**Background**

Small flooring crews lay workshop and warehouse floors. Striking off by hand is slow and uneven, and the large laser screeds are too heavy and dear for them. A small machine builder wants to offer a ride-on concrete laser screed with a telescopic boom. It stands clear of the wet concrete, reaches over it, and draws a finishing head back at the height set by a rotating site laser. Each machine is built to a single contractor's order.

**Goals**

- One pass at least 2.7 m wide and 3.5 m long, in 20 s or less.
- Surface within 3 mm of the laser plane; cross falls up to 5 %.
- Slabs 100 to 300 mm thick. The concrete drags on the head with up to 4 kN, and 50 kg of it clings there.
- At full reach, with a 100 kg operator, a righting moment at least 1.2 times the tipping moment. No order of working the controls may tip the machine.
- Travel at 30 m/min, climb a 10 % ramp, and turn within a 2 m radius at the machine's middle.
- Control from the seat, or on foot by radio.
- An eight-hour shift on one filling, away from mains power, with at least 80 litres of wash water on board.

**Constraints**

- 60 machines a year, in the middle price range.
- Dry mass 2,000 kg.
- At most 5.5 m long with the boom in. It must pass a doorway 4 m wide and 2.7 m high. On the road it may be 2.5 m wide; the finishing head may travel separately.
- 12 V electrics.
- Cement, grit and rain, with a pressure wash every day.
- Safety to EN 12649.
- The maker is a steel fabricator with a small machine shop. There is no money for moulds or casting patterns, and the press brake can't fold a channel that is over 100 mm long, over 150 mm deep and deeper than it is wide.

The designer's answer:

### What the pour asks of the machine

Full reach sets the structure. The head with its lift frame is estimated at 330 kg; 50 kg of concrete makes it 380 kg, 4.6 m ahead of the front feet: 380 × 9.81 × 4.6 = 17 kN m. Each kilogram out there needs 4.6 / 3.5 = 1.3 kg at the tail merely to balance it. The pass adds 4 kN of drag. Travel is the third case, at about 2.7 t all up.

### Reaching over the slab

| Choice | Alternative | Why it loses |
|---|---|---|
| Boom fixed along the chassis | Turntable | Sideways, the head's 17 kN m faces a chassis of 1,550 kg × 9.81 × 0.79 m = 12 kN m about one foot |
| Two moving sections, 2 m each | One section of 4 m | 4 m of stroke, 1.3 m of overlap and 0.9 m of head make 6.2 m; the limit is 5.5 m |
| Rollers | Plastic slide pads | At a friction of 0.2 the pads take 13 kN at the cylinder; drag adds 8 kN, and it pulls 18 kN |
| One central lift cylinder | One at each end of the head | A 3 m cross beam and a second cylinder add about 25 kg at the boom's tip |
| Four steered wheels | Front steering | At 45° the radius is at least 1.85 + 0.74 = 2.59 m, not 0.925 + 0.74 = 1.67 m |

The housing is the chassis backbone. Six 25 mm plates at its tail weigh 190 kg and right the machine with 190 × 9.81 × 3.5 = 6.5 kN m. Two hydraulic legs stand 1,580 mm apart, 476 mm ahead of the front axle.

### Boom sections, ropes and hoses

The middle tube is 300 × 250 × 5 mm and the inner 200 × 150 × 4 mm. Bending at the housing's mouth is about 23 kN m, or 51 MPa in the middle tube. The inner tube carries 9.6 kN m at the nose rollers, or 69 MPa.

With 1,335 mm of overlap, a mouth roller bears (23 / 1.335 + 7.8) / 2 = 12.5 kN, and the left one 0.71 / 0.27 = 2.6 kN more, as the head hangs off-centre. A bolted block beside each roller shortens the axle's span: 279 N m on a 30 mm axle gives 105 MPa. The loaded rollers run on welded wear-steel tracks, except the inner section's upper tail rollers, which run on the middle tube itself, under strips that stiffen it.

A 50/35 cylinder moves the middle section. Two 6 mm ropes over nose sheaves draw the inner section out at twice the speed, and an 8 mm rope round a tail drum draws it in. A saddle holds the barrel's front end. The free 2.2 m of rod then buckles at 31 kN even if taken as pinned, against a push of 1,963 mm² × 9 MPa = 17.7 kN. That takes a 90 bar relief valve on the cylinder's bore side, which isn't in the model yet; the pump's 180 bar would push with 35 kN.

Two hoses and two looms follow the return rope round the drum, so their length never changes. Their bend radius is 130 mm; the hoses allow 90 mm.

### Holding the head to the laser

Two 50 mm chromed rods, 500 mm apart, guide the lift. Below them a cradle rocks 4° each way for cross fall, and the head pitches 7° each way. The right-hand laser receiver governs height, the left one cross slope, and a tilt sensor pitch. The head's middle stands 255 mm left of the boom.

### Striking off and compacting

Going back toward the machine, the plow cuts first, then the auger, then the vibrating beam. The plow has a slotted wear-steel edge, so it can be reset as it wears. The auger is 190 mm across with 5 mm flights.

Two half-round weights give 0.02 kg m × (314 rad/s)² = 2 kN at 3,000 rpm. One exciter saves mass at the tip, but the 3 m beam then shakes unevenly, least about 1 m each side of it. Its first bending mode is estimated at 36 Hz, so it runs at 50 Hz only, and only on the concrete.

### Force on each axis

| Axis | Needs | Gets at its worst position |
|---|---|---|
| Boom, in | 2 × 4 = 8 kN plus rolling | 1,001 mm² × 18 MPa = 18 kN |
| Lift | 380 kg = 3.7 kN, plus the guides' friction under drag: with the head right down their bushes bear 4 kN × (1.08 + 0.91) / 0.169 = 47 kN, which the cylinder overcomes up to a friction of 0.21 | 766 mm² × 18 MPa = 13.8 kN |
| Cross slope | 0.7 kN m of offset weight, an assumed 1.8 of uneven concrete | 8.8 kN × 0.437 m = 3.8 kN m |
| Pitch | 4 kN × 0.243 m = 1.0 kN m | 8.8 kN × 0.189 m = 1.7 kN m |
| Auger | 4 kN × 0.15 m / 2π / 0.4 = 240 N m | 300 N m |
| Steering | 7 kN × 0.7 × 0.08 m = 390 N m | 8.82 kN × 0.0516 m = 455 N m, pulling at full lock |
| Wheel | 20 % of 26 kN × 0.32 m / 4 = 420 N m | 500 N m |
| Leg | about 11 kN | 3,848 mm² × 18 MPa = 69 kN |

Each kingpin runs in two taper roller bearings. The wheel motors bring their own bearings and brakes.

### Oil, power and control

In a pass the auger takes 24 l/min, the vibrator 12 and the boom 9: 45 of the pump's 50 l/min. At 180 bar that pump delivers 15 kW. The 18.5 kW diesel must also cover the pump's losses and the alternator, so its margin isn't shown: it has to be worked out from the makers' curves, and if it falls short the pump needs a power limiter. Engine, pump, motors, cylinders, valves, wheels, seat and receivers are bought.

On its tyres alone the machine would nose over at full reach. The boom therefore runs out only while sensors show both legs bearing, and the legs lift only with the boom home. Three stop buttons, one of them on the radio transmitter, cut all valve current.

### Sixty a year without tooling

| Pieces | Material | Process and what it asks |
|---|---|---|
| Housing, axles, carrier plates, cradle | S355 | Laser-cut flat plate, welded |
| Boom tubes, bearers | S355 | Sawn hollow section |
| Decks, hood, plow blade, platform | S235 | Laser, press brake; open corners |
| Cabinets, doors, fuel and oil tanks | DC01, 2 and 3 mm | Laser, press brake, powder coat |
| Tracks, plow edge | Wear steel 450 HB | Laser; tracks welded hot |
| Rollers, pins, kingpins | 42CrMo4 | Turned |
| Hubs, bearing cartridges | C45 | Turned |
| Drum, manifolds, masts | 6061-T6 | Turned, drilled or sawn |
| Guide pads | Acetal | Turned |

The steering covers are 207 mm deep and 200 mm wide, beyond the brake, so one wall is welded in.

### Building and servicing it

1. Weld and paint the frame, boom sections, cradle and head.
2. Fit wheel units and legs.
3. Slide the inner section into the middle one, and both into the housing from the front.
4. Fit the mouth rollers and their blocks, then ropes, boom cylinder, hoses and looms, and last the counterweight.
5. Fit the lift frame, cradle and head.
6. Fit power pack, tanks, valves, controls and covers.

Four M16 bolts release the counterweight and bare the drum and tail rollers. Two pins, the pitch cylinder's pin, the hose couplings and the sensor leads release the head.

### Against the brief

| Target | Verdict |
|---|---|
| Pass 2.7 × 3.5 m in 20 s | Met: 2.85 m, the width of the auger's flights, × 4.0 m in 13 s at 0.3 m/s |
| Within 3 mm of the laser | To be tested; the feet give an estimated 3 mm under full drag. The receivers stand on the head, so the lift corrects what height this costs; the test must show how much error is left |
| Cross fall 5 % | Met: 4° is 7 % |
| Slab 100 to 300 mm | Met while the legs raise the front 40 mm or less; the beam travels from 414 mm above to 31 mm below tyre level |
| 4 kN of drag, 50 kg clinging | To be tested; the cylinders have the force, as above |
| Righting moment 1.2 times | To be tested; estimated 1.32 with tanks low |
| No tipping by the controls | To be tested; interlocked |
| 30 m/min | Met: 40 m/min is 20 wheel turns a minute; at about 0.2 l a turn, for 500 N m at 180 bar, four motors take 16 of the pump's 50 l/min |
| 10 % ramp | To be tested; rolling resistance is assumed |
| 2 m turning radius | Met: 1.67 m |
| Seat and radio control | Met: the transmitter works by lead from its tray at the seat, and by radio on foot |
| Eight hours, 80 litres of water | Met: 80 litres of fuel at 5.5 l/h; 100 litres of water |
| 5.5 m long; 4 × 2.7 m doorway | Met: 4.75 m; 3.37 × 2.36 m |
| 2.5 m wide on the road | Met at 1.91 m, only with the head off |
| Dry mass 2,000 kg | Missed: estimated 2,300 kg; the counterweight is 190 kg of it. Without it the machine would still weigh 2,110 kg and lose 6.5 kN m of righting moment, so the question to the buyer is whether 2,300 kg will do |
| 12 V | Met: one 12 V battery and a 40 A alternator feed the machine |
| Daily pressure wash | To be tested; scrapers, wipers and sealed bearings are fitted |
| EN 12649 | To be tested |
| Middle price | Not costed; the parts list must be priced before release |
| 60 a year, no moulds or patterns | No made piece needs a mould or pattern; the shop's hours for each machine are still to be worked out |

design.py (build123d, millimetres) builds the pieces and their assembly, and ends with product, the parts list, where each made piece names the folder of its shop programs. Part 1 of 7:

FILE: design.py
"""Telescopic-boom concrete laser screed. Forward is -y, the machine's left is +x, the front axle lies at y = 0."""

import math
from functools import cache

from build123d import *


# Wheels and steering
TYRE_D, TYRE_W, TREAD_BLOCKS = 640, 300, 44
RIM_D, RIM_W, WHEEL_PCD = 305, 267, 114.3  # 12 x 10.5 inch rim, five bolts on 114.3
HUB_Z = TYRE_D / 2
KINGPIN_X, WHEELBASE, STEER_ANGLE = 740, 1850, 45
MOTOR_FACE, MOTOR_BOLT = -180, 52.2  # the motor's flange, from the kingpin; four M12 on a 147.6 circle
HUB_START, HUB_LONG = 100, 60  # the hub on the 1:8 taper, from the motor's flange
BRACKET_HALF, BRACKET_Z, BRACKET_TOP_T = 85, 712, 20
KINGPIN_PCD, KINGPIN_FLATS, KINGPIN_NECK, KINGPIN_TOP = 92, 36, 44, 243
LOCK_THREAD, LOCK_SLOT, LOCK_FLOOR, TAB_WASHER_T, ARM_WASHER_T = 30, 6, 12, 1.25, 5  # DIN 981 KM 6 and DIN 5406 MB 6; the floor of the tab's slot, from the axis
CARTRIDGE_Z, CARTRIDGE_D, CARTRIDGE_BOLT = 778, 94, 40
LOWER_SEAT, UPPER_SEAT, CARTRIDGE_LONG, NIPPLE_Z = 31, 95, 124, 67  # bearing shoulders and grease nipple, from the cartridge's foot
ARM_Z, ARM_T, ARM_R, SQUARE_R = 910, 25, 80, 5
EYE_PIN_D, SHOULDER, SHOULDER_SUNK, LUG_W = 20, 30, 9.7, 45  # ISO 7379: the shoulder stands in a counterbore, which takes the cylinder's force
AXLE_HALF, AXLE_W, AXLE_Z, AXLE_T = 815, 136, 790, 8
STEER_ANCHOR_X = 408
AXLE_DRAINS = range(380, 600, 100)  # they drain and lighten the box where it bends least
COVER_IN, COVER_OUT, COVER_W, COVER_Y, COVER_TOP, COVER_DROP = -290, 190, 200, 25, 985, 207
COVER_POSTS = (-265, -180)  # from the kingpin
SENSOR_Z, SENSOR_BOLTS, HOLDER_H = 971, [(-118, 0), (-94, 0)], 11  # the magnet stands 8 clear of the kingpin's steel and 2 from the sensor

# Boom
BOOM_Z = 1125
BOOM_STROKE = 2000  # of each section: about the feet, the weight behind is then 1.4 times the tipping moment, with full tanks and load
HOUSING_HALF, HOUSING_WALL, MOUTH_Y, TAIL_Y = 200, 5, -540, 2950
END_T, END_PLATES, TAIL_FLANGE_T = 25, 6, 15  # the housing's end is the counterweight, and unbolts to bare the drum and the tail rollers
FLOOR_Z, ROOF_Z, ROOF_T = 900, 1295, 8
ROOF_TOP = ROOF_Z + ROOF_T
END_BOLTS = [(x, z) for x in (-160, 160) for z in (FLOOR_Z + 45, ROOF_TOP - 45)]
END_HANGER_X, END_HANGER_T, NOTCH_Z, LIFTING_EYE = 90, 8, ROOF_TOP + 15, (25, ROOF_TOP + 30)  # the counterweight hangs in two notches while it is unbolted
HATCH, HATCH_BOLTS = (-407, 1040, -160, 1143), [(y, z) for y in (-368, -191) for z in (1072, 1121)]  # y, z, y, z
HAND_HOLE, HAND_COVER_D, HAND_HOLE_D, HAND_BRIDGE = (3, 1076), 190, 150, 30  # one screw in a bridge across the hole holds its cover
OIL_HOLES = [(97, 1170), (217, 1170), (1885, 1195)]  # in the left wall, for oiling the boom inside; bolts blank them
HOME_SWITCH = (2880, 1130)  # it faces the middle section's tail plate when the boom is in
MIDDLE_W, MIDDLE_H, MIDDLE_WALL, MIDDLE_FRONT, MIDDLE_REAR = 300, 250, 5, -680, 2540
INNER_W, INNER_H, INNER_WALL, INNER_FRONT, INNER_REAR = 200, 150, 4, -990, 2280
ROLLER_D, ROLLER_W, AXLE_D, SLEEVE_LONG, ROLLER_SLEEVE = 80, 32, 30, 59.5, 33.5
ROLLER_HEAD, ROLLER_HEAD_H = (42, 36), 8  # a roller pin's head, and across its flats
HEAD_OVER, FLATS_OVER, PIN_HEAD_H = 8, 2, 6  # a capped pin's head and flats, over its shank
TRACK_W, TRACK_T, TRACK_LONG, MIDDLE_TRACK, INNER_TRACK = 40, 8, 2120, (135, -530), (100, -850)  # under the tubes' webs: x, and y of the front end
UPPER_TRACK_W, UPPER_TRACK_T, ROOF_TRACK_Y = 50, 6, 810  # in the roof's corners, for the middle section's upper rollers
TOP_STRIP, TOP_STRIP_LONG = (120, 280), 900  # on the middle tube, over the inner section's upper rollers where their load is high
BLOCK_T, BLOCK_HALF, BLOCK_BOLT = 20, 63, 35  # the mouth axle's inner blocks stand over both outrigger plates
MOUTH_ROLLER, NOSE_ROLLER = (-475, 952), (-790, 1002)  # y, z
NOSE_GUARD, NOSE_GUARD_BOLTS = (-890, -735, 950, 1040), [(y, z) for y in (-855, -750) for z in (988, 1028)]  # y and z from and to
MIDDLE_ROLLERS, INNER_ROLLERS = [(2860, 945), (2860, 1253 - UPPER_TRACK_T)], [(2380, 1045), (2380, 1203)]  # the upper ones have 2 mm of play
PAD_D, PAD_T, PAD_BORE, PAD_FLOOR, MOUTH_PAD_Y, NOSE_PAD_Y = 50, 42.7, 17, 13, -490, -640
SHIM_T, BRIDGE_T, NOSE_ROOT = 2, 15, -570  # each pad is shimmed to 0.3 mm of play
MIDDLE_PAD, INNER_PAD = (2400, 1050), (2120, 1073)
DRUM, DRUM_PITCH, DRUM_D, DRUM_W, KEEPER = (2690, 1050), 260, 272, 150, (2837, 1050)
TAIL_WINDOWS = [(2600, 1135), (2750, 1170)]  # in the plates beside the drum
HOSE_X, LOOM_X, ROPE_D = 50, 26, 8  # lines over the drum
SHEAVE, SHEAVE_PITCH, SHEAVE_D, ROPE_X, NOSE_ROPE_D = (-830, 1276), 108, 118, 47, 6
RAM_Z, RAM_NOSE_Y, RAM_BASE_Y, RAM_FORK = 1350, -640, 2060, 41.5
SADDLE_Y, SADDLE_T, SADDLE_BOLTS, ROPE_LUG_Y, ROPE_TAKE_UP = -440, 12, [(-80, 1328), (80, 1328)], 2180, 50
ANCHOR_Y, ANCHOR_BOLT, ANCHOR_Z, ANCHOR_T = -350, (120, 40), 885, 12
FLOOR_WAY = (-80, ANCHOR_Y - 30, 80, -110, 15)  # rope anchor, hoses and looms pass here
SCRAPER_X, SCRAPER_BOLTS = 275, (1060, 1192, 1238)
LAMP_X, LAMP_BOLT_Z = 285, 1280

# Legs
LEG_X, LEG_Y, LEG_GAP, LEG_Z, LEG_STROKE = 790, -476, 110, 760, 320
LEG_BOLT, FOOT_D, FOOT_Z, STEADY_Z = (60, 34), 210, 215, 822
LEG_PORTS, CHECK_BLOCK_X = [(-57, 0, -110), (-85, 0, -110)], -100  # under the check valves, behind them in the bore's line and the rod side's
LEG_TOP, PROBE_LONG = 105, 340  # the position sensor's probe stands in the drilled rod
OUTRIGGER_T, OUTRIGGER_TOP = 6, [(200, 927), (762, 927), (890, 855)]
LEG_PLATE_LONG, LEG_PLATE_T = 160, 12
OUTRIGGER_FLOOR_T, LEAD_SLOT_X, LEAD_SLOT = 3, 640, (100, 50)  # the floor closes each arm into a box; the position sensor's plug passes its slot

# Body
BEARER_W, BEARER_H, BODY_BEARERS, ENGINE_BEARERS = 50, 100, (440, 1200), (2380, 2760)
SKIN_T, DECK_T, FLANGE, TAB_T = 2, 3, 35, 8
BOSS_D, BOSS_LONG = 20, 10  # M8 bosses, welded into thin walls
HOSE_WAYS, FILTER_WAY = [(x - 45, 490, x + 45, 1150, 20) for x in (-585, -315)], (-540, 260, -250, 380, 20)  # in the right deck
CABINET = (-860, 185, 1325, 760, 1280)  # outer x, y from and to, z from and to
SIDE_COVER = (670, 380, 1310, 800, 1255)
WRAP_BOLT_Z, WRAP_BOLT_OUT, DECK_BOLT_Z = (990, 1125, 1230), 21, 878
CABINET_DOOR = (235, 800, 1275, 1240)  # y, z, y, z
CABINET_WINDOW = (-440, 915, -235, 1075)  # x, z, x, z
HOOD_X, HOOD_Y, HOOD_Z, LID_DROP = (-965, -285), (2050, 2930), (742, 1448), 48  # the engine enclosure
LID_SEAM, LID_BOLT = -560, (190, 18)  # its bolts, from a corner along the edge and inward
SIDE_DOOR, FRONT_DOOR, DOOR_GAP = (2110, 885, 2790, 1320), (-893, 1040, -615, 1330), 3
HINGE_RIVETS = [(u, v) for u in (-20, 20) for v in (-18, 18)]
PADDLE, PADDLE_IN, SLAM, SLAM_IN = (150, 120), 105, (96, 34), 72  # latch plates, and their middles from the door's edge
ENGINE_X, CRANK_Z, BELL_Y, MOUNT_X = -625, 1000, 2260, 170
TANK, TANK_T, TANK_FOOT, TANK_FOOT_X = (400, 510, 410), 3, 580, 140
FUEL_TANK, OIL_TANK = (470, 2280, 1030), (425, 2987, 910)
NECK, GAUGE_NECK, RETURN_PORT, SUCTION_PORT = (110, 150), (110, -170), (60, -60), (-90, 45)
OIL_SUCTION, CASE_DRAIN, OIL_DRAIN, OIL_GAUGE = (55, 80), (-30, 266), (0, 24), (183, 364)  # in the oil tank's front, front, rear and side
RETURN_FILTER, FILTER_BOLTS, FILTER_INLET, FILTER_TOP, FILTER_THREAD = (55, 165), [(-56, 0), (56, 0)], (0, -62, 48), 73, 72
OIL_NECK = (-125, 205)  # the filler and breather, over the air space
CLEANING, CLEANING_D, CLEANING_PCD, RIM_T, BAFFLE = (0, -90), 200, 230, 10, (60, 280)  # the oil tank's lid; y and height of its baffle
WATER_NECK = (500, 1110)
WATER_BOLTS = [(x, y) for x in (290, 580) for y in (560, 1100)]
COOLER_BOLTS = [(x, y) for x in (340, 510) for y in (2830, 3190)]
COOLER_SCREWS = range(2875, 3150, 135)  # along the side of the fan's shroud
BOX_Y, BOX_HALF, BOX_DEEP, BOX_SCREW = 1550, 165, 396, 147  # the control box
BOX_MOUTH, GASKET_T = (135, 143), 2  # half its opening
LOOM_WAY, ENTRY_T = (248, BOX_Y - 134, 302, BOX_Y + 134, 8), 8  # in its floor, closed by the entry plate
ENTRY_SCREWS = [(x, BOX_Y + v) for x in (238, 312) for v in (-110, 110)]
OUTLET_D = {"seat": 7, "display": 7, "transmitter": 7, "front left": 5, "front right": 5, "rear left": 5, "rear right": 5, "left leg": 7, "right leg": 7, "boom home": 5, "head bus": 12,
            "left valves": 12, "right valves": 12, "head valves": 12, "divider": 5, "engine": 12, "left lamp": 6, "right lamp": 6, "stop": 7, "minus": 10, "fan": 7, "plus": 10}
OUTLETS = {name: (262 + 26 * (k % 2), BOX_Y - 126 + 12 * k) for k, name in enumerate(OUTLET_D)}
SWITCHES = {"stop": (-107, 49), "reset": (-37, 49), "key": (-107, -90), "hours": (4, -90)}
PILOT_LAMPS, TOGGLE = [(-48 + 27.5 * k, -4) for k in range(4)], (-86, -130)
THROTTLE_X, THROTTLE_BOLTS = 560, (994, 1086)
BOARD, BOARD_HOLES = (130, 90), [(u, v) for u in (-60, 60) for v in (-40, 40)]
BOARD_PLUGS = {"coils": (0, 33), "supply": (32, -33), "bus": (-32, -33)}
BOARDS = [(BOX_Y + u, z) for z in (1210, 1110) for u in (-68, 68)]
CONTROLLER_AT, FUSE_BOX_AT = (430, 1480), (430, 1640)
ANTENNA_AT, COAX_SOCKET = (450, 1620), (0, 62, 56)  # on the box, and on the controller
MANIFOLD, MANIFOLDS, STATIONS = (70, 220, 70), [(-450, 650), (-450, 950)], (-75, -25, 25, 75)
VALVE_SCREWS = [(-20.25, -15.5), (20.25, -16.25), (20.25, 16.25), (-20.25, 15.5)]  # ISO 4401-03
VALVE_PORTS = {"A": (-7.55, 0), "B": (9.95, 0), "P": (1.25, -10.4), "T": (1.25, 10.4)}  # ISO 4401-03
VALVE_PIN = (12.75, -16.25)  # ISO 4401-03: it lets the valve on one way round only
T_GALLERY, P_GALLERY, WORK_PORT_Z, MANIFOLD_BOLTS = (-4.75, 40), (10.95, 15), 57, [(-22, -90), (-22, 90)]
PIPE_D, PIPE_WALL, PIPE_STOP = 12, 1.5, 12.5  # ISO 8434-1 12L: the pipes between the manifolds, and their stop in the coupling
BATTERY, TERMINALS = (174, 242, 190), [(55, -90), (55, 90)]
BATTERY_AT, FILTER_AT, DIVIDER_AT = (-735, 1010), (-735, 300), (-735, 640)
SHELF_Y, SHELF_Z, WASH_PUMP, PUMP_HEAD_SCREWS = 45, 1130, (-520, 45), [(-32, 145), (32, 145)]
SHELF_HALF, SHELF_T, SHELF_CHEEK = 100, 3, 80
SHELF_EAR, SHELF_EAR_HIGH = 35, 72  # each cheek of the pump's shelf is folded in as an ear and bolted to the housing

# Operator's station
PLATFORM, PLATFORM_Z = (830, -150, 335), 1320  # outer x, y from and to
STRAP_T, STRAP_BOLT_IN, STRAP_BOLT_Z = 6, 30, (1010, 1125, 1250)  # the platform is bolted to the housing by a strap at each end
SEAT_AT, SEAT_LEAD_Y, SEAT_BOLTS = (520, 110), 250, [(x, y) for x in (-150, 150) for y in (-110, 110)]
FOOTBOARD, FOOTBOARD_Z = (310, 850, -670, -150), 1035
RAIL_D, RAIL_WALL, RAIL_BEND, RAIL_TOP = 30, 3, 70, 1745
FRONT_RAIL_X, FRONT_RAIL_Y, SIDE_RAIL_Y, SIDE_FOOT_Z = (355, 805), -611, (-34, 285), 1277
RAIL_FOOT_T, STRIP_T, STRIP_W = 8, 10, 90  # ribs and a strip carry the rails' feet under the sheet
PANEL_FRAME, RAIL_PANEL_SCREWS = (1048, 1243), [(x, z) for x in (386, 774) for z in (1114, 1168)]
STEP_T, STEP_BOLTS, STEP_BOLT_Z, TREAD_Z, STAY_BOLT = 8, (680, 718, 756), 995, 450, (870, -556)
STAY_Y, STAY_BOLT_Z = LEG_Y + LEG_GAP / 2 + OUTRIGGER_T, (789, 818)
SIDE_STEP, SIDE_STEP_BOLTS = (-396, -205, 815, 930), [(-361, 1000), (-227, 1000)]  # y from and to, tread, outer x
STIRRUP_X, STIRRUP_TOP, STIRRUP_T, STIRRUP_R = FOOTBOARD[1] + 5, FOOTBOARD_Z - 12, 5, 10
STOP_AT, STOP_SCREWS, STOP_H = (120, -50), [(-27, -27), (27, 27)], 53  # on the roof, at the driver's right hand
RADIO_AT, RADIO, RADIO_BOLTS = (122, 135), (120, 250, 70), (-80, 80)  # beside it, the transmitter in its tray
TETHER_PLUG = (0, 150, 52)  # the transmitter's lead, for work from the seat and for when the radio fails
DISPLAY_AT, DISPLAY_Z, DISPLAY_TURN, DISPLAY_TILT = (150, -215), 1465, -30, -24
CONSOLE, CONSOLE_T, CONSOLE_SCREWS = (75, -55, 145, 85), 1.5, (-15, 105)  # half width, y from and to, depth

# Carrier, lift frame and cradle
LIFT_Y, ROD_X, ROD_D, ROD_LONG, LIFT_RANGE = -1059, 250, 50, 937, (-430, 15)
SHELF_LOW, SHELF_HIGH, GUIDE_D, GUIDE_LONG, GUIDE_BOLT = 888, 1060, 76, 224, 34
CARRIER_SIDE = [(205, 1100), (150, 1240)]
CARRIER_WEB_X, CARRIER_WEB = 96, (110, 160)
LIFT_RAM_Y, LIFT_RAM_BOLT, LIFT_PORTS = -1196.5, 36, (40, 515)
WIPER_D, WIPER_T, ROD_STOP = 60, 7, 16  # a wiper at each end of a guide; a stop screw under each rod's top
BLOCK_BOLTS, HOSE_TAILS = [(-150, 1100), (-150, 1175)], range(-236, -120, 22)
CROSSBAR_HALF, CROSSBAR_Z, CROSSBAR_GAP, CROSSBAR_T = 380, 740, 72, 12
ROLL_Z, ROLL_ANGLE, ROLL_RAM = 790, 4, (440, 755)  # the cross-slope pin; x and z of its cylinder's lower pin
CRADLE_HALF, CRADLE_T, CRADLE_END_T = 585, 12, 12
CRADLE_LOW, TIE_OFF, CRADLE_FLOOR_X = 718, 28, 400  # a tie on each side of the pitch lug and a floor at each end make the two plates one beam
THRUST_T, WEAR_PAD, WEAR_PAD_D = 1.5, (350, 772), (20, 40)  # between crossbar and cradle, with 0.2 of play: x and z of a pad, its spigot and head
PITCH_Z, PITCH_ANGLE, PITCH_RAM = 668, 7, (-131, -1247, 600)
TRIM_RAM_LONG, LUG_T = 250, 8
COUPLER_Y, COUPLER_Z, SOCKET_Z = -1178, (766, 826), 876

# Head
HEAD_X, HEAD_TOP, HEAD_T, HEAD_END_T, HEAD_END_Y = (-1285, 1795), 628, 3, 12, -1168
HEAD_SECTION = [(-935, 560), (-935, HEAD_TOP), (-1165, HEAD_TOP), (-1165, 546), (-1187, 520), (-1187, 450)]
HEAD_MID = sum(HEAD_X) / 2
RIB_X, FLAP_BOLTS, FLAP_Z = (-1113, -230, 440, 990, 1553), [70 + 280 * k for k in range(6)], 464
AUGER_Y, AUGER_Z, AUGER_D, AUGER_CORE, AUGER_PITCH, FLIGHTS = -1051, 500, 190, 114.3, 150, 38
AUGER_HALF, PILLOW_OUT, PILLOW_H, PILLOW_BOLT, MOTOR_SPACER, SAE_A_BOLT = 1470, 35, 42.9, 60.5, 54, 53.2
KEY_Z, KEY_LONG, GRUB_Z = 70, 32, -17  # on the auger's stub, and in the bearing's ring
SPACER_W, SPACER_LONG, SPACER_BOLT_Z, PILOT_D = 160, 60, 590, 82.8  # the bearings' blocks, and the motor's pilot in the head's end
GUARD_LUG, GUARD_BOLT_Z, GUARD_Z = 25, (562, 600), (423, 622)  # the square lug on the head's end, and the deflector ahead of the auger's motor
GUARD_T, GUARD_FLAT, GUARD_LONG, GUARD_TURN, GUARD_GUSSETS = 4, (-1276, -1310), 260, 55, ((579, 70), (423, 240))  # a gusset's height, and its length along the deflector
PLOW_X, PLOW_Y, PLOW_Z, WING_BOLTS = (-1357, 1777), -860, 660, [(-845, 490), (-845, 590)]
PLOW_KNEE, PLOW_LEAN, BLADE_T, BLADE_DOWN = 510, 20, 3, 65
PLOW_BAYS = 12  # between gussets; the middle one backs the seam of the two blades
EDGE_T, EDGE_DOWN, EDGE_BOLT, EDGE_BOLTS = 4, (18, 90), 45, [83 + 280 * k for k in range(6)]  # the wearing edge, from the knee
VIBRATOR_X, VIBRATOR_LONG, VIBRATOR_Y, VIBRATOR_Z = 303, 3000, -1358, 399
VIBRATOR_W, VIBRATOR_H, RAIL_Y, RAIL_T, RAIL_BOLT_Z, BELL_T = 140, 45, -1422, 8, 465, 10
EXCITER_Z, EXCITER_BOLTS, BELL_BOLTS = 569, [(u, v) for u in (-37.5, 37.5) for v in (-30, 30)], [63 * k for k in range(-3, 4)]
LID_SCREWS, GEAR_MOTOR_BOLT = [(55, 0), (0, 55), (-55, 0), (0, -55)], 34
HANGER_X, HANGER_Y, HANGER_CAP_T, HANGER_BOLT_Z, HANGER_SET = 977, -1370, 10, 595, 8  # slots set the beam up or down to the auger
ARM_BOLTS, ARM_FLANGE_T = [(x, z) for x in (-53, 53) for z in (568, 606)], 8
ISOLATOR_Y, PAD_PLATE_T, EAR_Y, GUSSETS = (-1395, -1275), 8, -1404, (-157.5, -31.5, 31.5, 157.5)  # buffers fore and aft hold the beam's angle
MAST_X, MAST_D, MAST_TOP, POLE_D, POLE_TOP, POLE_LONG = (-1229, 1687), 40, 1597, 30, 2345, 1000
POST_TOP, CLAMP_BOLTS = 872, [(-55, -15), (-55, 15)]
RECEIVER_Z, RECEIVER_OUT, RECEIVER_H = (2106, 2154), 64, 280
TILT_SENSOR = (100, -975)

# Standard parts
PITCH = {4: 0.7, 5: 0.8, 6: 1, 8: 1.25, 10: 1.5, 12: 1.75, 14: 2, 16: 2, 20: 2.5, 24: 3}
HEXAGON = {5: (8, 3.5, 4.7), 6: (10, 4, 5.2), 8: (13, 5.3, 6.8), 10: (16, 6.4, 8.4), 12: (18, 7.5, 10.8), 14: (21, 8.8, 12.8), 16: (24, 10, 14.8), 20: (30, 12.5, 18), 24: (36, 15, 21.5)}  # flats, head, nut
SOCKET = {5: (8.5, 4), 6: (10, 5), 8: (13, 6), 12: (18, 10)}  # head, key
WASHER = {6: (6.4, 12, 1.6), 8: (8.4, 16, 1.6), 10: (10.5, 20, 2), 16: (17, 30, 3)}  # ISO 7089: bore, outside, thickness
CIRCLIP = {16: (15.2, 1, 2.2, 3.7, 3.4, 1.7, 3.3), 25: (23.9, 1.2, 3, 4.4, 4, 2, 4.2),
           30: (28.6, 1.5, 3.5, 5, 4, 2, 4.2)}  # DIN 471: groove, thickness, width, lug's height and width, plier hole, gap

SIDE, FRONT, TOP = Plane.YZ, Plane.XZ, Plane.XY  # FRONT looks along +y: a negative extrusion goes rearward
CUT, KEEP = Mode.SUBTRACT, Mode.INTERSECT


# Features

def polygon(corners):
    """A face through corners (u, v) or (u, v, radius)."""
    face = Face(Wire.make_polygon([c[:2] for c in corners]))
    for u, v, radius in (c for c in corners if len(c) == 3 and c[2]):
        face = face.fillet_2d(radius, [face.vertices().sort_by_distance((u, v, 0))[0]])
    return face


def outline(*corners, mode=Mode.ADD):
    add(polygon(corners), mode=mode)


def symmetric(*corners):
    """The corners of one side, and back down the other."""
    return [*corners, *[(-c[0], *c[1:]) for c in reversed(corners)]]


def rect(u0, v0, u1, v1, radius=0, mode=Mode.ADD):
    outline((u0, v0, radius), (u1, v0, radius), (u1, v1, radius), (u0, v1, radius), mode=mode)


def holes(d, *centres):
    with Locations(*centres):
        Circle(d / 2, mode=CUT)


def bent_section(t, path, radius):
    """Sheet of thickness t on the left of a path, bent at each corner."""
    points = [Vector(*p) for p in path]
    ways = [(b - a).normalized() for a, b in zip(points, points[1:])]
    near, far = [], []
    for point, before, after in zip(points, [ways[0], *ways], [*ways, ways[-1]]):
        turn, middle = before.cross(after).Z, (before + after) / (1 + before.dot(after))
        radii = (0, 0) if abs(turn) < 1e-9 else (radius + t, radius) if turn > 0 else (radius, radius + t)
        near.append((point.X, point.Y, radii[0]))
        far.append((point.X - t * middle.Y, point.Y + t * middle.X, radii[1]))
    return polygon(near + far[::-1])


def strip(t, *path, radius=None):
    add(bent_section(t, path, radius or (t if t < 6 else 1.5 * t)))


def block(x0, x1, y0, y1, z0, z1, radius=0, mode=Mode.ADD):
    solid = Solid.make_box(abs(x1 - x0), abs(y1 - y0), abs(z1 - z0), Plane((min(x0, x1), min(y0, y1), min(z0, z1))))
    add(solid.fillet(radius, solid.edges()) if radius else solid, mode=mode)


def rod(d, start, end, mode=Mode.ADD):
    way = Vector(end) - Vector(start)
    add(Solid.make_cylinder(d / 2, way.length, Plane(start, z_dir=way)), mode=mode)


def drilled(d, mouth, way, depth):
    """A blind hole with the drill's point."""
    floor = Vector(mouth) + Vector(way).normalized() * depth
    rod(d, mouth, floor, CUT)
    add(Solid.make_cone(d / 2, 0, 0.3 * d, Plane(floor, z_dir=way)), mode=CUT)


def tapped(d, mouth, way, depth):
    """A blind thread, drilled three pitches deeper."""
    rod(d, mouth, Vector(mouth) + Vector(way) * depth, CUT)
    drilled(d - PITCH[d], mouth, way, depth + 3 * PITCH[d])


def turned(*profile, mode=Mode.ADD):
    """A body of revolution about z through (diameter, z) or (diameter, z, chamfer)."""
    corners, points = [Vector(p[0] / 2, 0, p[1]) for p in profile], []
    for k, (corner, given) in enumerate(zip(corners, profile)):
        ends = (corners[k - 1], corners[(k + 1) % len(corners)])
        points += [corner + (end - corner).normalized() * given[2] for end in ends] if len(given) == 3 else [corner]
    revolve(Face(Wire.make_polygon(points)), Axis.Z, mode=mode)


def hexagon(flats, z0, z1, mode=Mode.ADD):
    corners = [(flats / math.sqrt(3) * math.cos(k * math.pi / 3), flats / math.sqrt(3) * math.sin(k * math.pi / 3)) for k in range(6)]
    extrude(Pos(0, 0, z0) * polygon(corners), z1 - z0, dir=(0, 0, 1), mode=mode)


def tray(x0, x1, y0, y1, z, t, drop, sides):
    """Sheet with its top at z, folded down on the sides named: W (x0), E (x1), S (y0), N (y1). The corners stay open."""
    a, b, c, d = (edge + way * 2 * t * (side in sides) for edge, way, side in zip((x0, x1, y0, y1), (1, -1, 1, -1), "WESN"))
    block(a, b, c, d, z - t, z)
    flange = bent_section(t, [(2 * t, -drop), (2 * t, 0), (-1, 0)], t)
    for side, corner, out, long in (("W", (a, c), (-1, 0, 0), d - c), ("E", (b, d), (1, 0, 0), d - c), ("S", (b, c), (0, -1, 0), b - a), ("N", (a, d), (0, 1, 0), b - a)):
        if side in sides:
            plane = Plane((*corner, z), x_dir=out, z_dir=Vector(out).cross(Vector(0, 0, 1)))
            extrude(plane * flange, long, dir=plane.z_dir)


def box_section(w, h, wall):
    RectangleRounded(w, h, 2 * wall)
    RectangleRounded(w - 2 * wall, h - 2 * wall, wall, mode=CUT)


def circle_of(count, d, start=0):
    return [(d / 2 * math.cos(math.radians(start + 360 * k / count)), d / 2 * math.sin(math.radians(start + 360 * k / count))) for k in range(count)]


def square_of(u, v=None):
    return [(a * u, b * (v or u)) for a in (-1, 1) for b in (-1, 1)]


# Frame

def wrap_bolts(cover):
    return [(y, z) for y in (cover[1] - WRAP_BOLT_OUT, cover[2] + WRAP_BOLT_OUT) for z in WRAP_BOLT_Z]


BOX_BOLTS = [(BOX_Y + u, BOOM_Z + v) for u, v in square_of(BOX_HALF + WRAP_BOLT_OUT, 135)]
SHELF_BOLTS = [(SHELF_Y + side * (SHELF_HALF - 20), SHELF_Z - 20) for side in (-1, 1)]
STANDOFFS = [(y + u, z + v) for y, z in BOARDS for u, v in BOARD_HOLES]
DISPLAY_BOLTS = [(DISPLAY_AT[0], DISPLAY_AT[1] + v) for v in (-32, 32)]
MOUTH_ROLLER_X, NOSE_ROLLER_X = MIDDLE_TRACK[0] - ROLLER_W / 2, INNER_TRACK[0] - ROLLER_W / 2  # the rollers' inner faces
AXLE_BLOCK_X = MOUTH_ROLLER_X - 0.25 - BLOCK_T / 2
AXLE_BLOCK_BOLTS = [(u, MOUTH_ROLLER[0] + v) for u, v in square_of(AXLE_BLOCK_X, BLOCK_BOLT)]
PLATFORM_BOLTS = [(y, z) for y in (PLATFORM[1] + STRAP_BOLT_IN, PLATFORM[2] - STRAP_BOLT_IN) for z in STRAP_BOLT_Z]


def make_boss():
    """Of bright bar h9, flush with the wall at z = 0."""
    with BuildPart() as part:
        turned((8, 0), (BOSS_D, 0, 0.5), (BOSS_D, -BOSS_LONG, 0.5), (8, -BOSS_LONG))
    return part.part


def housing_side(*patterns, window=None, hand_hole=None):
    with BuildPart() as part:
        with BuildSketch(SIDE):
            rect(MOUTH_Y, FLOOR_Z + HOUSING_WALL, TAIL_Y, ROOF_Z)
            if hand_hole:
                holes(HAND_HOLE_D, hand_hole)
                with Locations(hand_hole):
                    Rectangle(HAND_BRIDGE, HAND_COVER_D)
            holes(AXLE_D + 0.25, MOUTH_ROLLER)
            holes(9, (MOUTH_PAD_Y, BOOM_Z))
            for d, centres in patterns:
                holes(d, *centres)
            if window:
                rect(*window, 15, CUT)
        extrude(amount=HOUSING_WALL)
    return part.part


def make_housing_left_side():
    y0, z0, y1, z1 = HATCH
    return housing_side((5, wrap_bolts(SIDE_COVER) + BOX_BOLTS), (4, STANDOFFS), (8, [*HATCH_BOLTS, HAND_HOLE, *OIL_HOLES]), (BOSS_D, PLATFORM_BOLTS),
                        window=(y0 + 57, z0 + 15, y1 - 49, z1 - 15), hand_hole=HAND_HOLE)


def make_housing_right_side():
    return housing_side((5, wrap_bolts(CABINET)), (BOSS_D, SHELF_BOLTS), (18, [HOME_SWITCH]))


def make_hatch():
    with BuildPart() as part:
        with BuildSketch(SIDE):
            rect(*HATCH, 8)
            holes(9, *HATCH_BOLTS)
        extrude(amount=3)
    return part.part


def make_hand_hole_cover():
    return tube(HAND_COVER_D, (HAND_COVER_D - 9) / 2, 3)


def make_housing_floor():
    with BuildPart() as part:
        with BuildSketch():
            rect(-HOUSING_HALF, MOUTH_Y, HOUSING_HALF, TAIL_Y)
            rect(*FLOOR_WAY, CUT)
            holes(9, *AXLE_BLOCK_BOLTS)
        extrude(amount=HOUSING_WALL)
    return part.part


def make_housing_roof():
    with BuildPart() as part:
        with BuildSketch():
            rect(-HOUSING_HALF, MOUTH_Y, HOUSING_HALF, TAIL_Y)
            holes(9, (0, MOUTH_PAD_Y))
            holes(6, *DISPLAY_BOLTS, *[(RADIO_AT[0], RADIO_AT[1] + v) for v in RADIO_BOLTS])
            holes(5, *[(STOP_AT[0] + u, STOP_AT[1] + v) for u, v in STOP_SCREWS])
        extrude(amount=ROOF_T)
    return part.part


def make_tail_flange():
    middle, notch = (FLOOR_Z + ROOF_TOP) / 2, END_HANGER_T / 2 + 0.5
    with BuildPart() as part:
        with BuildSketch(FRONT):
            rect(-HOUSING_HALF, FLOOR_Z, HOUSING_HALF, ROOF_TOP, 3)
            for x in (-END_HANGER_X, END_HANGER_X):
                with Locations((x, 0)):
                    outline(*symmetric((32, ROOF_TOP), (20, NOTCH_Z + 10, 4), (notch + 3, NOTCH_Z + 10), (notch, NOTCH_Z)))
            outline(*symmetric((95, middle - 175, 15), (175, middle - 95, 15), (175, middle + 95, 15), (95, middle + 175, 15)), mode=CUT)
            holes(16, *END_BOLTS)
        extrude(amount=-TAIL_FLANGE_T)
    return part.part


def make_housing_end():
    with BuildPart() as part:
        with BuildSketch(FRONT):
            rect(-HOUSING_HALF, FLOOR_Z, HOUSING_HALF, ROOF_TOP, 3)
            holes(18, *END_BOLTS)
        extrude(amount=-END_T)
    return part.part


def make_end_hanger():
    """Across the counterweight's plates: an eye over their centre of mass, and a hook that holds them with their bolt holes in line."""
    front, rear, (eye, z), hook = TAIL_Y + TAIL_FLANGE_T, TAIL_Y + TAIL_FLANGE_T + END_PLATES * END_T, LIFTING_EYE, TAIL_Y - 1
    middle = (front + rear) / 2
    with BuildPart() as part:
        with BuildSketch(SIDE):
            outline((front, ROOF_TOP), (rear, ROOF_TOP), (rear, ROOF_TOP + 12), (middle + 25, z + 30, 25), (middle - 25, z + 30, 25), (hook - 18, NOTCH_Z + 22, 10),
                    (hook - 18, NOTCH_Z - 12, 4), (hook - 4, NOTCH_Z - 12), (hook, NOTCH_Z), (front, NOTCH_Z))
            holes(eye, (middle, z))
        extrude(amount=END_HANGER_T / 2, both=True)
    return part.part


def make_mouth_flange():
    inside = HOUSING_HALF - HOUSING_WALL
    with BuildPart() as part:
        with BuildSketch(FRONT):
            outline(*symmetric((230, FLOOR_Z - 20, 10), (305, 980, 20), (305, ROOF_TOP + 10, 8)))
            rect(-inside, FLOOR_Z + HOUSING_WALL, inside, ROOF_Z, mode=CUT)
            holes(8, *[(s * SCRAPER_X, z) for s in (-1, 1) for z in SCRAPER_BOLTS], (-LAMP_X, LAMP_BOLT_Z), (LAMP_X, LAMP_BOLT_Z))
        extrude(amount=10)
    return part.part


def make_scraper():
    with BuildPart() as part:
        with BuildSketch(FRONT):
            rect(MIDDLE_W / 2 + 2, 1015, 300, 1260, 5)
            holes(9, *[(SCRAPER_X, z) for z in SCRAPER_BOLTS])
        extrude(amount=2.5, both=True)
    return part.part


def make_axle_top():
    with BuildPart() as part:
        with BuildSketch():
            RectangleRounded(2 * AXLE_HALF, AXLE_W, 15)
            holes(CARTRIDGE_D + 0.3, (-KINGPIN_X, 0), (KINGPIN_X, 0))
            holes(6, *[(s * (KINGPIN_X + u), v) for s in (-1, 1) for u, v in SENSOR_BOLTS])
        extrude(amount=AXLE_T)
    return part.part


def make_axle_bottom():
    with BuildPart() as part:
        with BuildSketch():
            RectangleRounded(2 * AXLE_HALF, AXLE_W, 15)
            holes(CARTRIDGE_D + 0.3, (-KINGPIN_X, 0), (KINGPIN_X, 0))
            holes(8, *[(s * KINGPIN_X + u, v) for s in (-1, 1) for u, v in square_of(CARTRIDGE_BOLT)])
            holes(60, *[(s * x, 0) for s in (-1, 1) for x in AXLE_DRAINS])
        extrude(amount=AXLE_T)
    return part.part


def make_axle_web():
    with BuildPart() as part:
        with BuildSketch(FRONT):
            rect(15 - AXLE_HALF, 0, AXLE_HALF - 15, FLOOR_Z - AXLE_Z - 2 * AXLE_T)
        extrude(amount=2, both=True)
    return part.part


LUG_H, LUG_ENDS = ARM_Z + ARM_T - FLOOR_Z, (-ARM_R, LUG_W / 2)


def eye_seat(y, top):
    """The counterbore and thread of a shoulder screw."""
    rod(EYE_PIN_D, (0, y, top - SHOULDER_SUNK), (0, y, top), CUT)
    rod(16, (0, y, 0), (0, y, top), CUT)


def make_steering_lug():
    with BuildPart() as part:
        block(-LUG_W / 2, LUG_W / 2, *LUG_ENDS, 0, LUG_H)
        eye_seat(0, LUG_H)
    return part.part


def make_cover_post():
    long = COVER_TOP - SKIN_T - FLOOR_Z
    with BuildPart() as part:
        rod(20, (0, 0, 0), (0, 0, long))
        tapped(8, (0, 0, long), (0, 0, -1), 18)
    return part.part


def make_outrigger_plate():
    root, knee, tip = OUTRIGGER_TOP
    with BuildPart() as part:
        with BuildSketch(FRONT):
            outline(*symmetric((tip[0], LEG_Z, 15), tip, (*knee, 4), root, (root[0], FLOOR_Z)))
            holes(12, (-LEG_X, STEADY_Z), (LEG_X, STEADY_Z))
            holes(11, *[(STAY_BOLT[0], z) for z in STAY_BOLT_Z])
        extrude(amount=OUTRIGGER_T / 2, both=True)
    return part.part


def make_outrigger_lid():
    with BuildPart() as part:
        with BuildSketch(FRONT):
            strip(4, *OUTRIGGER_TOP)
        extrude(amount=LEG_GAP / 2 + OUTRIGGER_T, both=True)
    return part.part


def make_outrigger_floor():
    """It butts on the lower leg plate, and its inner end is folded up under the housing's wall."""
    root, z = HOUSING_HALF - 1 - OUTRIGGER_FLOOR_T, LEG_Z + LEG_PLATE_T / 2
    with BuildPart() as part:
        with BuildSketch(FRONT):
            strip(OUTRIGGER_FLOOR_T, (root, FLOOR_Z), (root, z), (LEG_X - LEG_PLATE_LONG / 2, z))
        extrude(amount=LEG_GAP / 2, both=True)
        with BuildSketch(TOP.offset(z)), Locations((LEAD_SLOT_X, 0)):
            SlotOverall(*LEAD_SLOT)
        extrude(amount=OUTRIGGER_FLOOR_T, mode=CUT)
    return part.part


def make_leg_plate():
    with BuildPart() as part:
        with BuildSketch():
            Rectangle(LEG_PLATE_LONG, LEG_GAP)
            holes(85.4, (0, 0))
            holes(10, *square_of(*LEG_BOLT))
        extrude(amount=LEG_PLATE_T)
    return part.part


def bearer(x0, x1, mounts=False):
    with BuildPart() as part:
        with BuildSketch(SIDE.offset(x0)):
            box_section(BEARER_W, BEARER_H, 4 if mounts else 3)
        extrude(amount=x1 - x0)
        for x in (ENGINE_X - MOUNT_X, ENGINE_X + MOUNT_X) if mounts else ():
            rod(BOSS_D, (x, 0, 0), (x, 0, BEARER_H), CUT)
    return part.part


def make_body_bearer():
    return bearer(CABINET[0] + 20, SIDE_COVER[0] - 20)


def make_front_engine_bearer():
    return bearer(HOOD_X[0] + SKIN_T + TAB_T, HOUSING_HALF, True)


def make_rear_engine_bearer():
    return bearer(HOOD_X[0] + SKIN_T + TAB_T, 660, True)


def make_enclosure_tab():
    with BuildPart() as part:
        with BuildSketch(SIDE):
            outline((-25, 0), (25, 0), (25, 145, 10), (-25, 145, 10))
            holes(8, (0, 128))
        extrude(amount=TAB_T / 2, both=True)
    return part.part


def deck(cover):
    """The floor of a side cover, folded down at the front and rear."""
    out, y0, y1 = cover[:3]
    way = math.copysign(1, out)
    tray(*sorted((way * HOUSING_HALF, out - way * 15)), y0 + SKIN_T, y1 - SKIN_T, FLOOR_Z + DECK_T, DECK_T, 45, "SN")
    rod(6.6, (out - way * 60, y0, DECK_BOLT_Z), (out - way * 60, y1, DECK_BOLT_Z), CUT)


MANIFOLD_FEET = [(x + u, y + v) for x, y in MANIFOLDS for u, v in MANIFOLD_BOLTS]
UNIT_FEET = [(x, y + v) for x, y in (FILTER_AT, DIVIDER_AT) for v in (-40, 40)]
STRAP_FEET = [(BATTERY_AT[0], BATTERY_AT[1] + v) for v in (-146, 146)]


def make_right_deck():
    with BuildPart() as part:
        deck(CABINET)
        with BuildSketch(TOP.offset(FLOOR_Z)):
            for way in (*HOSE_WAYS, FILTER_WAY):
                rect(*way)
            with Locations(*MANIFOLD_FEET, *UNIT_FEET):
                Circle(4.5)
            with Locations(*STRAP_FEET):
                Circle(3.3)
        extrude(amount=DECK_T, mode=CUT)
    return part.part


def make_left_deck():
    with BuildPart() as part:
        deck(SIDE_COVER)
        for x, y in WATER_BOLTS:
            rod(9, (x, y, FLOOR_Z), (x, y, FLOOR_Z + DECK_T), CUT)
        rod(50, (430, 700, FLOOR_Z), (430, 700, FLOOR_Z + DECK_T), CUT)  # water outlet
    return part.part


def tank_bolts(tank):
    return [(tank[0] + u, tank[1] + v) for u, v in square_of(TANK_FOOT_X, TANK_FOOT / 2 - 15)]


def make_fuel_shelf():
    z, y0, y1 = FUEL_TANK[2] - 6, FUEL_TANK[1] - 303, FUEL_TANK[1] + 303
    with BuildPart() as part:
        tray(HOUSING_HALF, 680, y0, y1, z, 4, 115, "SN")
        with BuildSketch(FRONT):
            outline((260, z - 115), (680, z - 40), (680, z - 115))
        extrude(amount=-y1, mode=CUT)
        with BuildSketch(TOP.offset(z)), Locations(FUEL_TANK[:2]):
            RectangleRounded(200, 400, 30)  # between the tank's feet
        extrude(amount=-4, mode=CUT)
        for x, y in tank_bolts(FUEL_TANK):
            rod(9, (x, y, z - 4), (x, y, z), CUT)
    return part.part


FUEL_OUT = (FUEL_TANK[0] + SUCTION_PORT[0], FUEL_TANK[1] - TANK[1] / 2 - 30, FUEL_TANK[2] + SUCTION_PORT[1])


def make_shelf_gusset():
    with BuildPart() as part:
        with BuildSketch(FRONT):
            outline((HOUSING_HALF, 990), (660, 990, 5), (660, 1030, 5), (HOUSING_HALF, 1290))
            holes(44, FUEL_OUT[::2])
        extrude(amount=4)
    return part.part


def make_oil_tray():
    with BuildPart() as part:
        tray(HOUSING_HALF, 680, 2640, 3310, FLOOR_Z + 4, 4, 54, "ESN")
        for d, spots in ((9, tank_bolts(OIL_TANK)), (BOSS_D, COOLER_BOLTS)):
            for x, y in spots:
                rod(d, (x, y, FLOOR_Z), (x, y, FLOOR_Z + 4), CUT)
    return part.part


SIDE_FOOT_BOLTS = [(y + v, SIDE_FOOT_Z) for y in SIDE_RAIL_Y for v in (-30, 30)]
FRONT_FOOT_BOLTS = [(x, FRONT_RAIL_Y + v) for x in FRONT_RAIL_X for v in (-30, 30)]


def make_platform():
    out, y0, y1 = PLATFORM
    with BuildPart() as part:
        tray(HOUSING_HALF, out, y0, y1, PLATFORM_Z, 4, 75, "ESN")
        for u, v in SEAT_BOLTS:
            rod(9, (SEAT_AT[0] + u, SEAT_AT[1] + v, PLATFORM_Z - 4), (SEAT_AT[0] + u, SEAT_AT[1] + v, PLATFORM_Z), CUT)
        rod(20, (SEAT_AT[0], SEAT_LEAD_Y, PLATFORM_Z - 4), (SEAT_AT[0], SEAT_LEAD_Y, PLATFORM_Z), CUT)  # the seat switch's lead
        for y, z in SIDE_FOOT_BOLTS:
            rod(9, (out - 4, y, z), (out, y, z), CUT)
    return part.part


def make_platform_gusset():
    with BuildPart() as part:
        with BuildSketch(FRONT):
            outline((HOUSING_HALF, 995), (600, 995, 20), (PLATFORM[0] - 12, 1245), (PLATFORM[0] - 12, PLATFORM_Z - 12), (HOUSING_HALF, PLATFORM_Z - 12))
        extrude(amount=1.5, both=True)
    return part.part


RIB_FOOT_Z, GUSSET_IN = 1215, 7


def make_platform_strap():
    """About the platform's end. Its arm carries a rib."""
    leg, arm = 2 * STRAP_BOLT_IN - GUSSET_IN, SIDE_RAIL_Y[0] - PLATFORM[1] + 10
    with BuildPart() as part:
        with BuildSketch(SIDE):
            outline((GUSSET_IN, 992), (leg, 992, 8), (leg, RIB_FOOT_Z - 45, 15), (arm, RIB_FOOT_Z - 8, 8), (arm, PLATFORM_Z - 4), (GUSSET_IN, PLATFORM_Z - 4))
            holes(9, *[(STRAP_BOLT_IN, z) for z in STRAP_BOLT_Z])
        extrude(amount=STRAP_T / 2, both=True)
    return part.part


def make_platform_rib():
    """From a strap to the backing of a rail's foot."""
    root, out = HOUSING_HALF + STRAP_T, PLATFORM[0] - 4 - RAIL_FOOT_T
    with BuildPart() as part:
        with BuildSketch(FRONT):
            outline((root, RIB_FOOT_Z), (out, SIDE_FOOT_Z - 28), (out, PLATFORM_Z - 4), (root, PLATFORM_Z - 4))
        extrude(amount=3, both=True)
    return part.part


def make_footboard():
    x0, x1, y0, y1 = FOOTBOARD
    with BuildPart() as part:
        tray(x0, x1, y0, y1 - 15, FOOTBOARD_Z, 4, 65, "ES")
        for x, y in FRONT_FOOT_BOLTS:
            rod(9, (x, y, FOOTBOARD_Z - 4), (x, y, FOOTBOARD_Z), CUT)
        for x in STEP_BOLTS:
            rod(11, (x, y0, STEP_BOLT_Z), (x, y0 + 4, STEP_BOLT_Z), CUT)
        for y, z in SIDE_STEP_BOLTS:
            rod(11, (x1 - 4, y, z), (x1, y, z), CUT)
    return part.part


def make_footboard_strip():
    with BuildPart() as part:
        with BuildSketch():
            rect(FOOTBOARD[0] + 12, FRONT_RAIL_Y - STRIP_W / 2, FOOTBOARD[1] - 12, FRONT_RAIL_Y + STRIP_W / 2, 5)
            holes(9, *FRONT_FOOT_BOLTS)
        extrude(amount=-STRIP_T)
    return part.part


def make_footboard_stay():
    foot, top, notch = OUTRIGGER_TOP[0][1] + 4, FOOTBOARD_Z - 4, FRONT_RAIL_Y + STRIP_W / 2 + 0.5
    with BuildPart() as part:
        with BuildSketch(SIDE):
            outline((LEG_Y - 55, foot), (LEG_Y + 55, foot), (-190, top - 25), (-190, top), (notch, top), (notch, top - STRIP_T), (-634, top - STRIP_T), (-634, top - 45))
        extrude(amount=3, both=True)
    return part.part


def make_step():
    y = FOOTBOARD[2]
    with BuildPart() as part:
        with BuildSketch(SIDE.offset(640)):
            strip(STEP_T, (y - STEP_T, 1015), (y - STEP_T, TREAD_Z), (-535, TREAD_Z))
        extrude(amount=260)
        with BuildSketch(FRONT):
            outline((655, 1015, 8), (780, 1015, 8), (900, 770, 30), (900, 440), (740, 440), (740, 760, 40), (655, 900, 30))
        extrude(amount=700, mode=KEEP)
        for x in STEP_BOLTS:
            rod(11, (x, y - STEP_T, STEP_BOLT_Z), (x, y, STEP_BOLT_Z), CUT)
        rod(11, (*STAY_BOLT, TREAD_Z), (*STAY_BOLT, TREAD_Z + STEP_T), CUT)
    return part.part

def make_step_stay():
    """From the outrigger's rear plate to the tread, so that the footboard's flange takes no bending."""
    with BuildPart() as part:
        with BuildSketch(SIDE.offset(STAY_BOLT[0])):
            strip(STEP_T, (STAY_Y, STAY_BOLT_Z[1] + 25), (STAY_Y, LEG_Z - 30), (-515, TREAD_Z), (STAY_BOLT[1] - 20, TREAD_Z))
        extrude(amount=20, both=True)
        rod(11, (*STAY_BOLT, TREAD_Z - STEP_T), (*STAY_BOLT, TREAD_Z), CUT)
        for z in STAY_BOLT_Z:
            rod(11, (STAY_BOLT[0], STAY_Y, z), (STAY_BOLT[0], STAY_Y + STEP_T, z), CUT)
    return part.part


def make_side_step():
    y0, y1, tread, out = SIDE_STEP
    with BuildPart() as part:
        with BuildSketch(SIDE.offset(STIRRUP_X)):
            strip(STIRRUP_T, (y0, STIRRUP_TOP), (y0, tread - STIRRUP_T), (y1, tread - STIRRUP_T), (y1, STIRRUP_TOP), radius=STIRRUP_R)
        extrude(amount=out - STIRRUP_X)
    return part.part


def make_side_step_plate():
    with BuildPart() as part:
        with BuildSketch(SIDE.offset(FOOTBOARD[1])):
            rect(SIDE_STEP[0], FOOTBOARD_Z - 65, SIDE_STEP[1], STIRRUP_TOP, 3)
            holes(11, *SIDE_STEP_BOLTS)
        extrude(amount=5)
    return part.part


def hoop(span, high):
    with BuildPart() as part:
        with BuildLine(FRONT) as path:
            FilletPolyline((0, 0), (0, high), (span, high), (span, 0), radius=RAIL_BEND)
        with BuildSketch():
            Circle(RAIL_D / 2)
            Circle(RAIL_D / 2 - RAIL_WALL, mode=CUT)
        sweep(path=path.line)
    return part.part


FRONT_HOOP = (FRONT_RAIL_X[1] - FRONT_RAIL_X[0], RAIL_TOP - FOOTBOARD_Z - RAIL_FOOT_T)
SIDE_HOOP = (SIDE_RAIL_Y[1] - SIDE_RAIL_Y[0], RAIL_TOP - SIDE_FOOT_Z + 25)


def make_front_rail():
    return hoop(*FRONT_HOOP)


def make_side_rail():
    return hoop(*SIDE_HOOP)


def make_rail_foot():
    with BuildPart() as part:
        with BuildSketch():
            RectangleRounded(88, 60, 6)
            holes(9, (-30, 0), (30, 0))
            holes(9, (0, 0))  # vent for the tube
        extrude(amount=RAIL_FOOT_T)
    return part.part


def make_panel_frame():
    (x0, x1), (z0, z1) = (FRONT_RAIL_X[0] + RAIL_D / 2, FRONT_RAIL_X[1] - RAIL_D / 2), PANEL_FRAME
    with BuildPart() as part:
        with BuildSketch(FRONT):
            rect(x0, z0, x1, z1)
            rect(x0 + 32, z0 + 38, x1 - 32, z1 - 38, 8, CUT)
            holes(6, *RAIL_PANEL_SCREWS)
        extrude(amount=2.5, both=True)
    return part.part


def make_rail_panel():
    with BuildPart() as part:
        with BuildSketch(FRONT):
            rect(FRONT_RAIL_X[0] + RAIL_D / 2 + 3, PANEL_FRAME[0] + 28, FRONT_RAIL_X[1] - RAIL_D / 2 - 3, PANEL_FRAME[1] - 28, 4)
            holes(6.6, *RAIL_PANEL_SCREWS)
        extrude(amount=SKIN_T)
    return part.part


def make_radio_tray():
    """Bottom up."""
    u, v = RADIO[0] / 2 + 5, RADIO[1] / 2 + 5
    with BuildPart() as part:
        tray(-u, u, -v, v, 0, SKIN_T, 45, "WESN")
        for y in RADIO_BOLTS:
            rod(6.6, (0, y, -SKIN_T), (0, y, 0), CUT)
    return part.part


# Wheel units, about the kingpin, with +x outboard

def make_bracket_top():
    with BuildPart() as part:
        with BuildSketch():
            rect(MOTOR_FACE, -BRACKET_HALF, 130, BRACKET_HALF)
            holes(60.4, (0, 0))
            holes(13.5, *circle_of(6, KINGPIN_PCD))
        extrude(amount=BRACKET_TOP_T)
    return part.part


def make_motor_plate():
    with BuildPart() as part:
        with BuildSketch(SIDE):
            rect(-BRACKET_HALF, 220, BRACKET_HALF, BRACKET_Z)
            holes(108.4, (0, HUB_Z))
            holes(12, *[(u, HUB_Z + v) for u, v in square_of(MOTOR_BOLT)])
            rect(-50, 600, 50, 696, 15, CUT)  # hose way
            rect(-50, 420, 50, 560, 25, CUT)  # lightening window
        extrude(amount=12)
    return part.part


def make_bracket_side():
    with BuildPart() as part:
        with BuildSketch(FRONT):
            outline((-258, 738, 10), (140, 738, 8), (140, 700, 8), (90, 672, 20), (-125, 672, 30), (-160, 625, 20), (-160, 212, 8),
                    (-262, 212, 8), (-290, 310, 10), (-328, 320, 8), (-328, 510, 8), (-258, 510, 8))
            rect(-295, 378, -232, 442, 6, CUT)
        extrude(amount=4, both=True)
    return part.part


SQUARE_TOP = ARM_Z + ARM_T - BRACKET_Z - 1  # short of the arm's face, so that the nut clamps arm, sleeve, cones and spacer on the kingpin's shoulder
LOCK_RELIEF, LOCK_SLOT_END = 27.7, SQUARE_TOP + 6


def make_kingpin():
    seat, square = 50 - 0.02, KINGPIN_FLATS + 0.02  # g6: the cones slide on, and the arm is driven on
    foot = SQUARE_TOP - ARM_T
    with BuildPart() as part:
        turned((0, 8), (60, 8, 1), (60, 20), (120, 20, 1), (120, 36, 1), (60, 36), (60, 77, 1.5), (seat, 77), (seat, foot, 1), (KINGPIN_NECK, foot), (KINGPIN_NECK, SQUARE_TOP, 1),
               (LOCK_RELIEF, SQUARE_TOP), (LOCK_RELIEF, SQUARE_TOP + 3), (LOCK_THREAD, SQUARE_TOP + 3), (LOCK_THREAD, KINGPIN_TOP, 1.5), (0, KINGPIN_TOP))
        with PolarLocations(0, 4):
            block(square / 2, 30, -30, 30, foot, SQUARE_TOP + 1, mode=CUT)
        with BuildSketch(SIDE.offset(LOCK_FLOOR)):
            SlotCenterPoint((0, KINGPIN_TOP), (0, LOCK_SLOT_END), LOCK_SLOT)
        extrude(amount=5, mode=CUT)
        for x, y in circle_of(6, KINGPIN_PCD):
            rod(12, (x, y, 20), (x, y, 36), CUT)
        rod(10.1, (0, 0, KINGPIN_TOP - 3), (0, 0, KINGPIN_TOP), CUT)  # the magnet holder's spigot
    return part.part


def make_cone_spacer():
    """Faced to suit its pair of bearings: with the nut tight they have 0.02 of preload."""
    long = UPPER_SEAT - LOWER_SEAT
    with BuildPart() as part:
        turned((50.2, 0, 0.5), (58, 0, 0.5), (58, long, 0.5), (50.2, long, 0.5))
    return part.part


def make_arm_washer():
    return tube(56, (56 - LOCK_THREAD - 0.4) / 2, ARM_WASHER_T)


def make_magnet_holder():
    with BuildPart() as part:
        turned((0, -2.8), (10, -2.8, 0.3), (10, 0), (16, 0), (16, HOLDER_H, 0.5), (10.1, HOLDER_H), (10.1, HOLDER_H - 3), (0, HOLDER_H - 3))
    return part.part


def make_cartridge():
    seat = 80 - 0.04  # P7
    with BuildPart() as part:
        turned((seat, 0, 1), (132, 0, 1), (132, 12, 1), (CARTRIDGE_D, 12), (CARTRIDGE_D, CARTRIDGE_LONG, 1), (seat, CARTRIDGE_LONG, 1), (seat, UPPER_SEAT), (72, UPPER_SEAT), (72, LOWER_SEAT), (seat, LOWER_SEAT))
        for x, y in square_of(CARTRIDGE_BOLT):
            rod(9, (x, y, 0), (x, y, 12), CUT)
        rod(6, (0, 0, NIPPLE_Z), (CARTRIDGE_D, 0, NIPPLE_Z), CUT)
    return part.part


SEAL_SLEEVE = ARM_Z - CARTRIDGE_Z - UPPER_SEAT - 20


def make_seal_sleeve():
    """Clamped between the upper bearing and the arm; the upper seal runs on it."""
    with BuildPart() as part:
        turned((50.2, 0, 0.5), (60, 0, 1), (60, SEAL_SLEEVE, 0.5), (50.2, SEAL_SLEEVE, 0.5))
    return part.part


def arm_plate(square):
    with BuildPart() as part:
        with BuildSketch():
            outline((-36, -36, 32), (36, -36, 32), (36, 15, 30), (20, ARM_R + 22, 18), (-20, ARM_R + 22, 18), (-36, 15, 30))
            RectangleRounded(square, square, SQUARE_R, mode=CUT)
        extrude(amount=ARM_T)
    return part.part


def make_steering_arm():
    with BuildPart() as part:
        add(arm_plate(KINGPIN_FLATS))
        eye_seat(ARM_R, ARM_T)
    return part.part


def make_sensor_bracket():
    with BuildPart() as part:
        with BuildSketch(FRONT.offset(20)):
            strip(3, (-130, FLOOR_Z), (-74, FLOOR_Z), (-74, SENSOR_Z), (20, SENSOR_Z))
        extrude(amount=-40)
        rod(18, (0, 0, SENSOR_Z), (0, 0, SENSOR_Z + 3), CUT)
        for x, y in SENSOR_BOLTS:
            rod(6.6, (x, y, FLOOR_Z), (x, y, FLOOR_Z + 3), CUT)
    return part.part
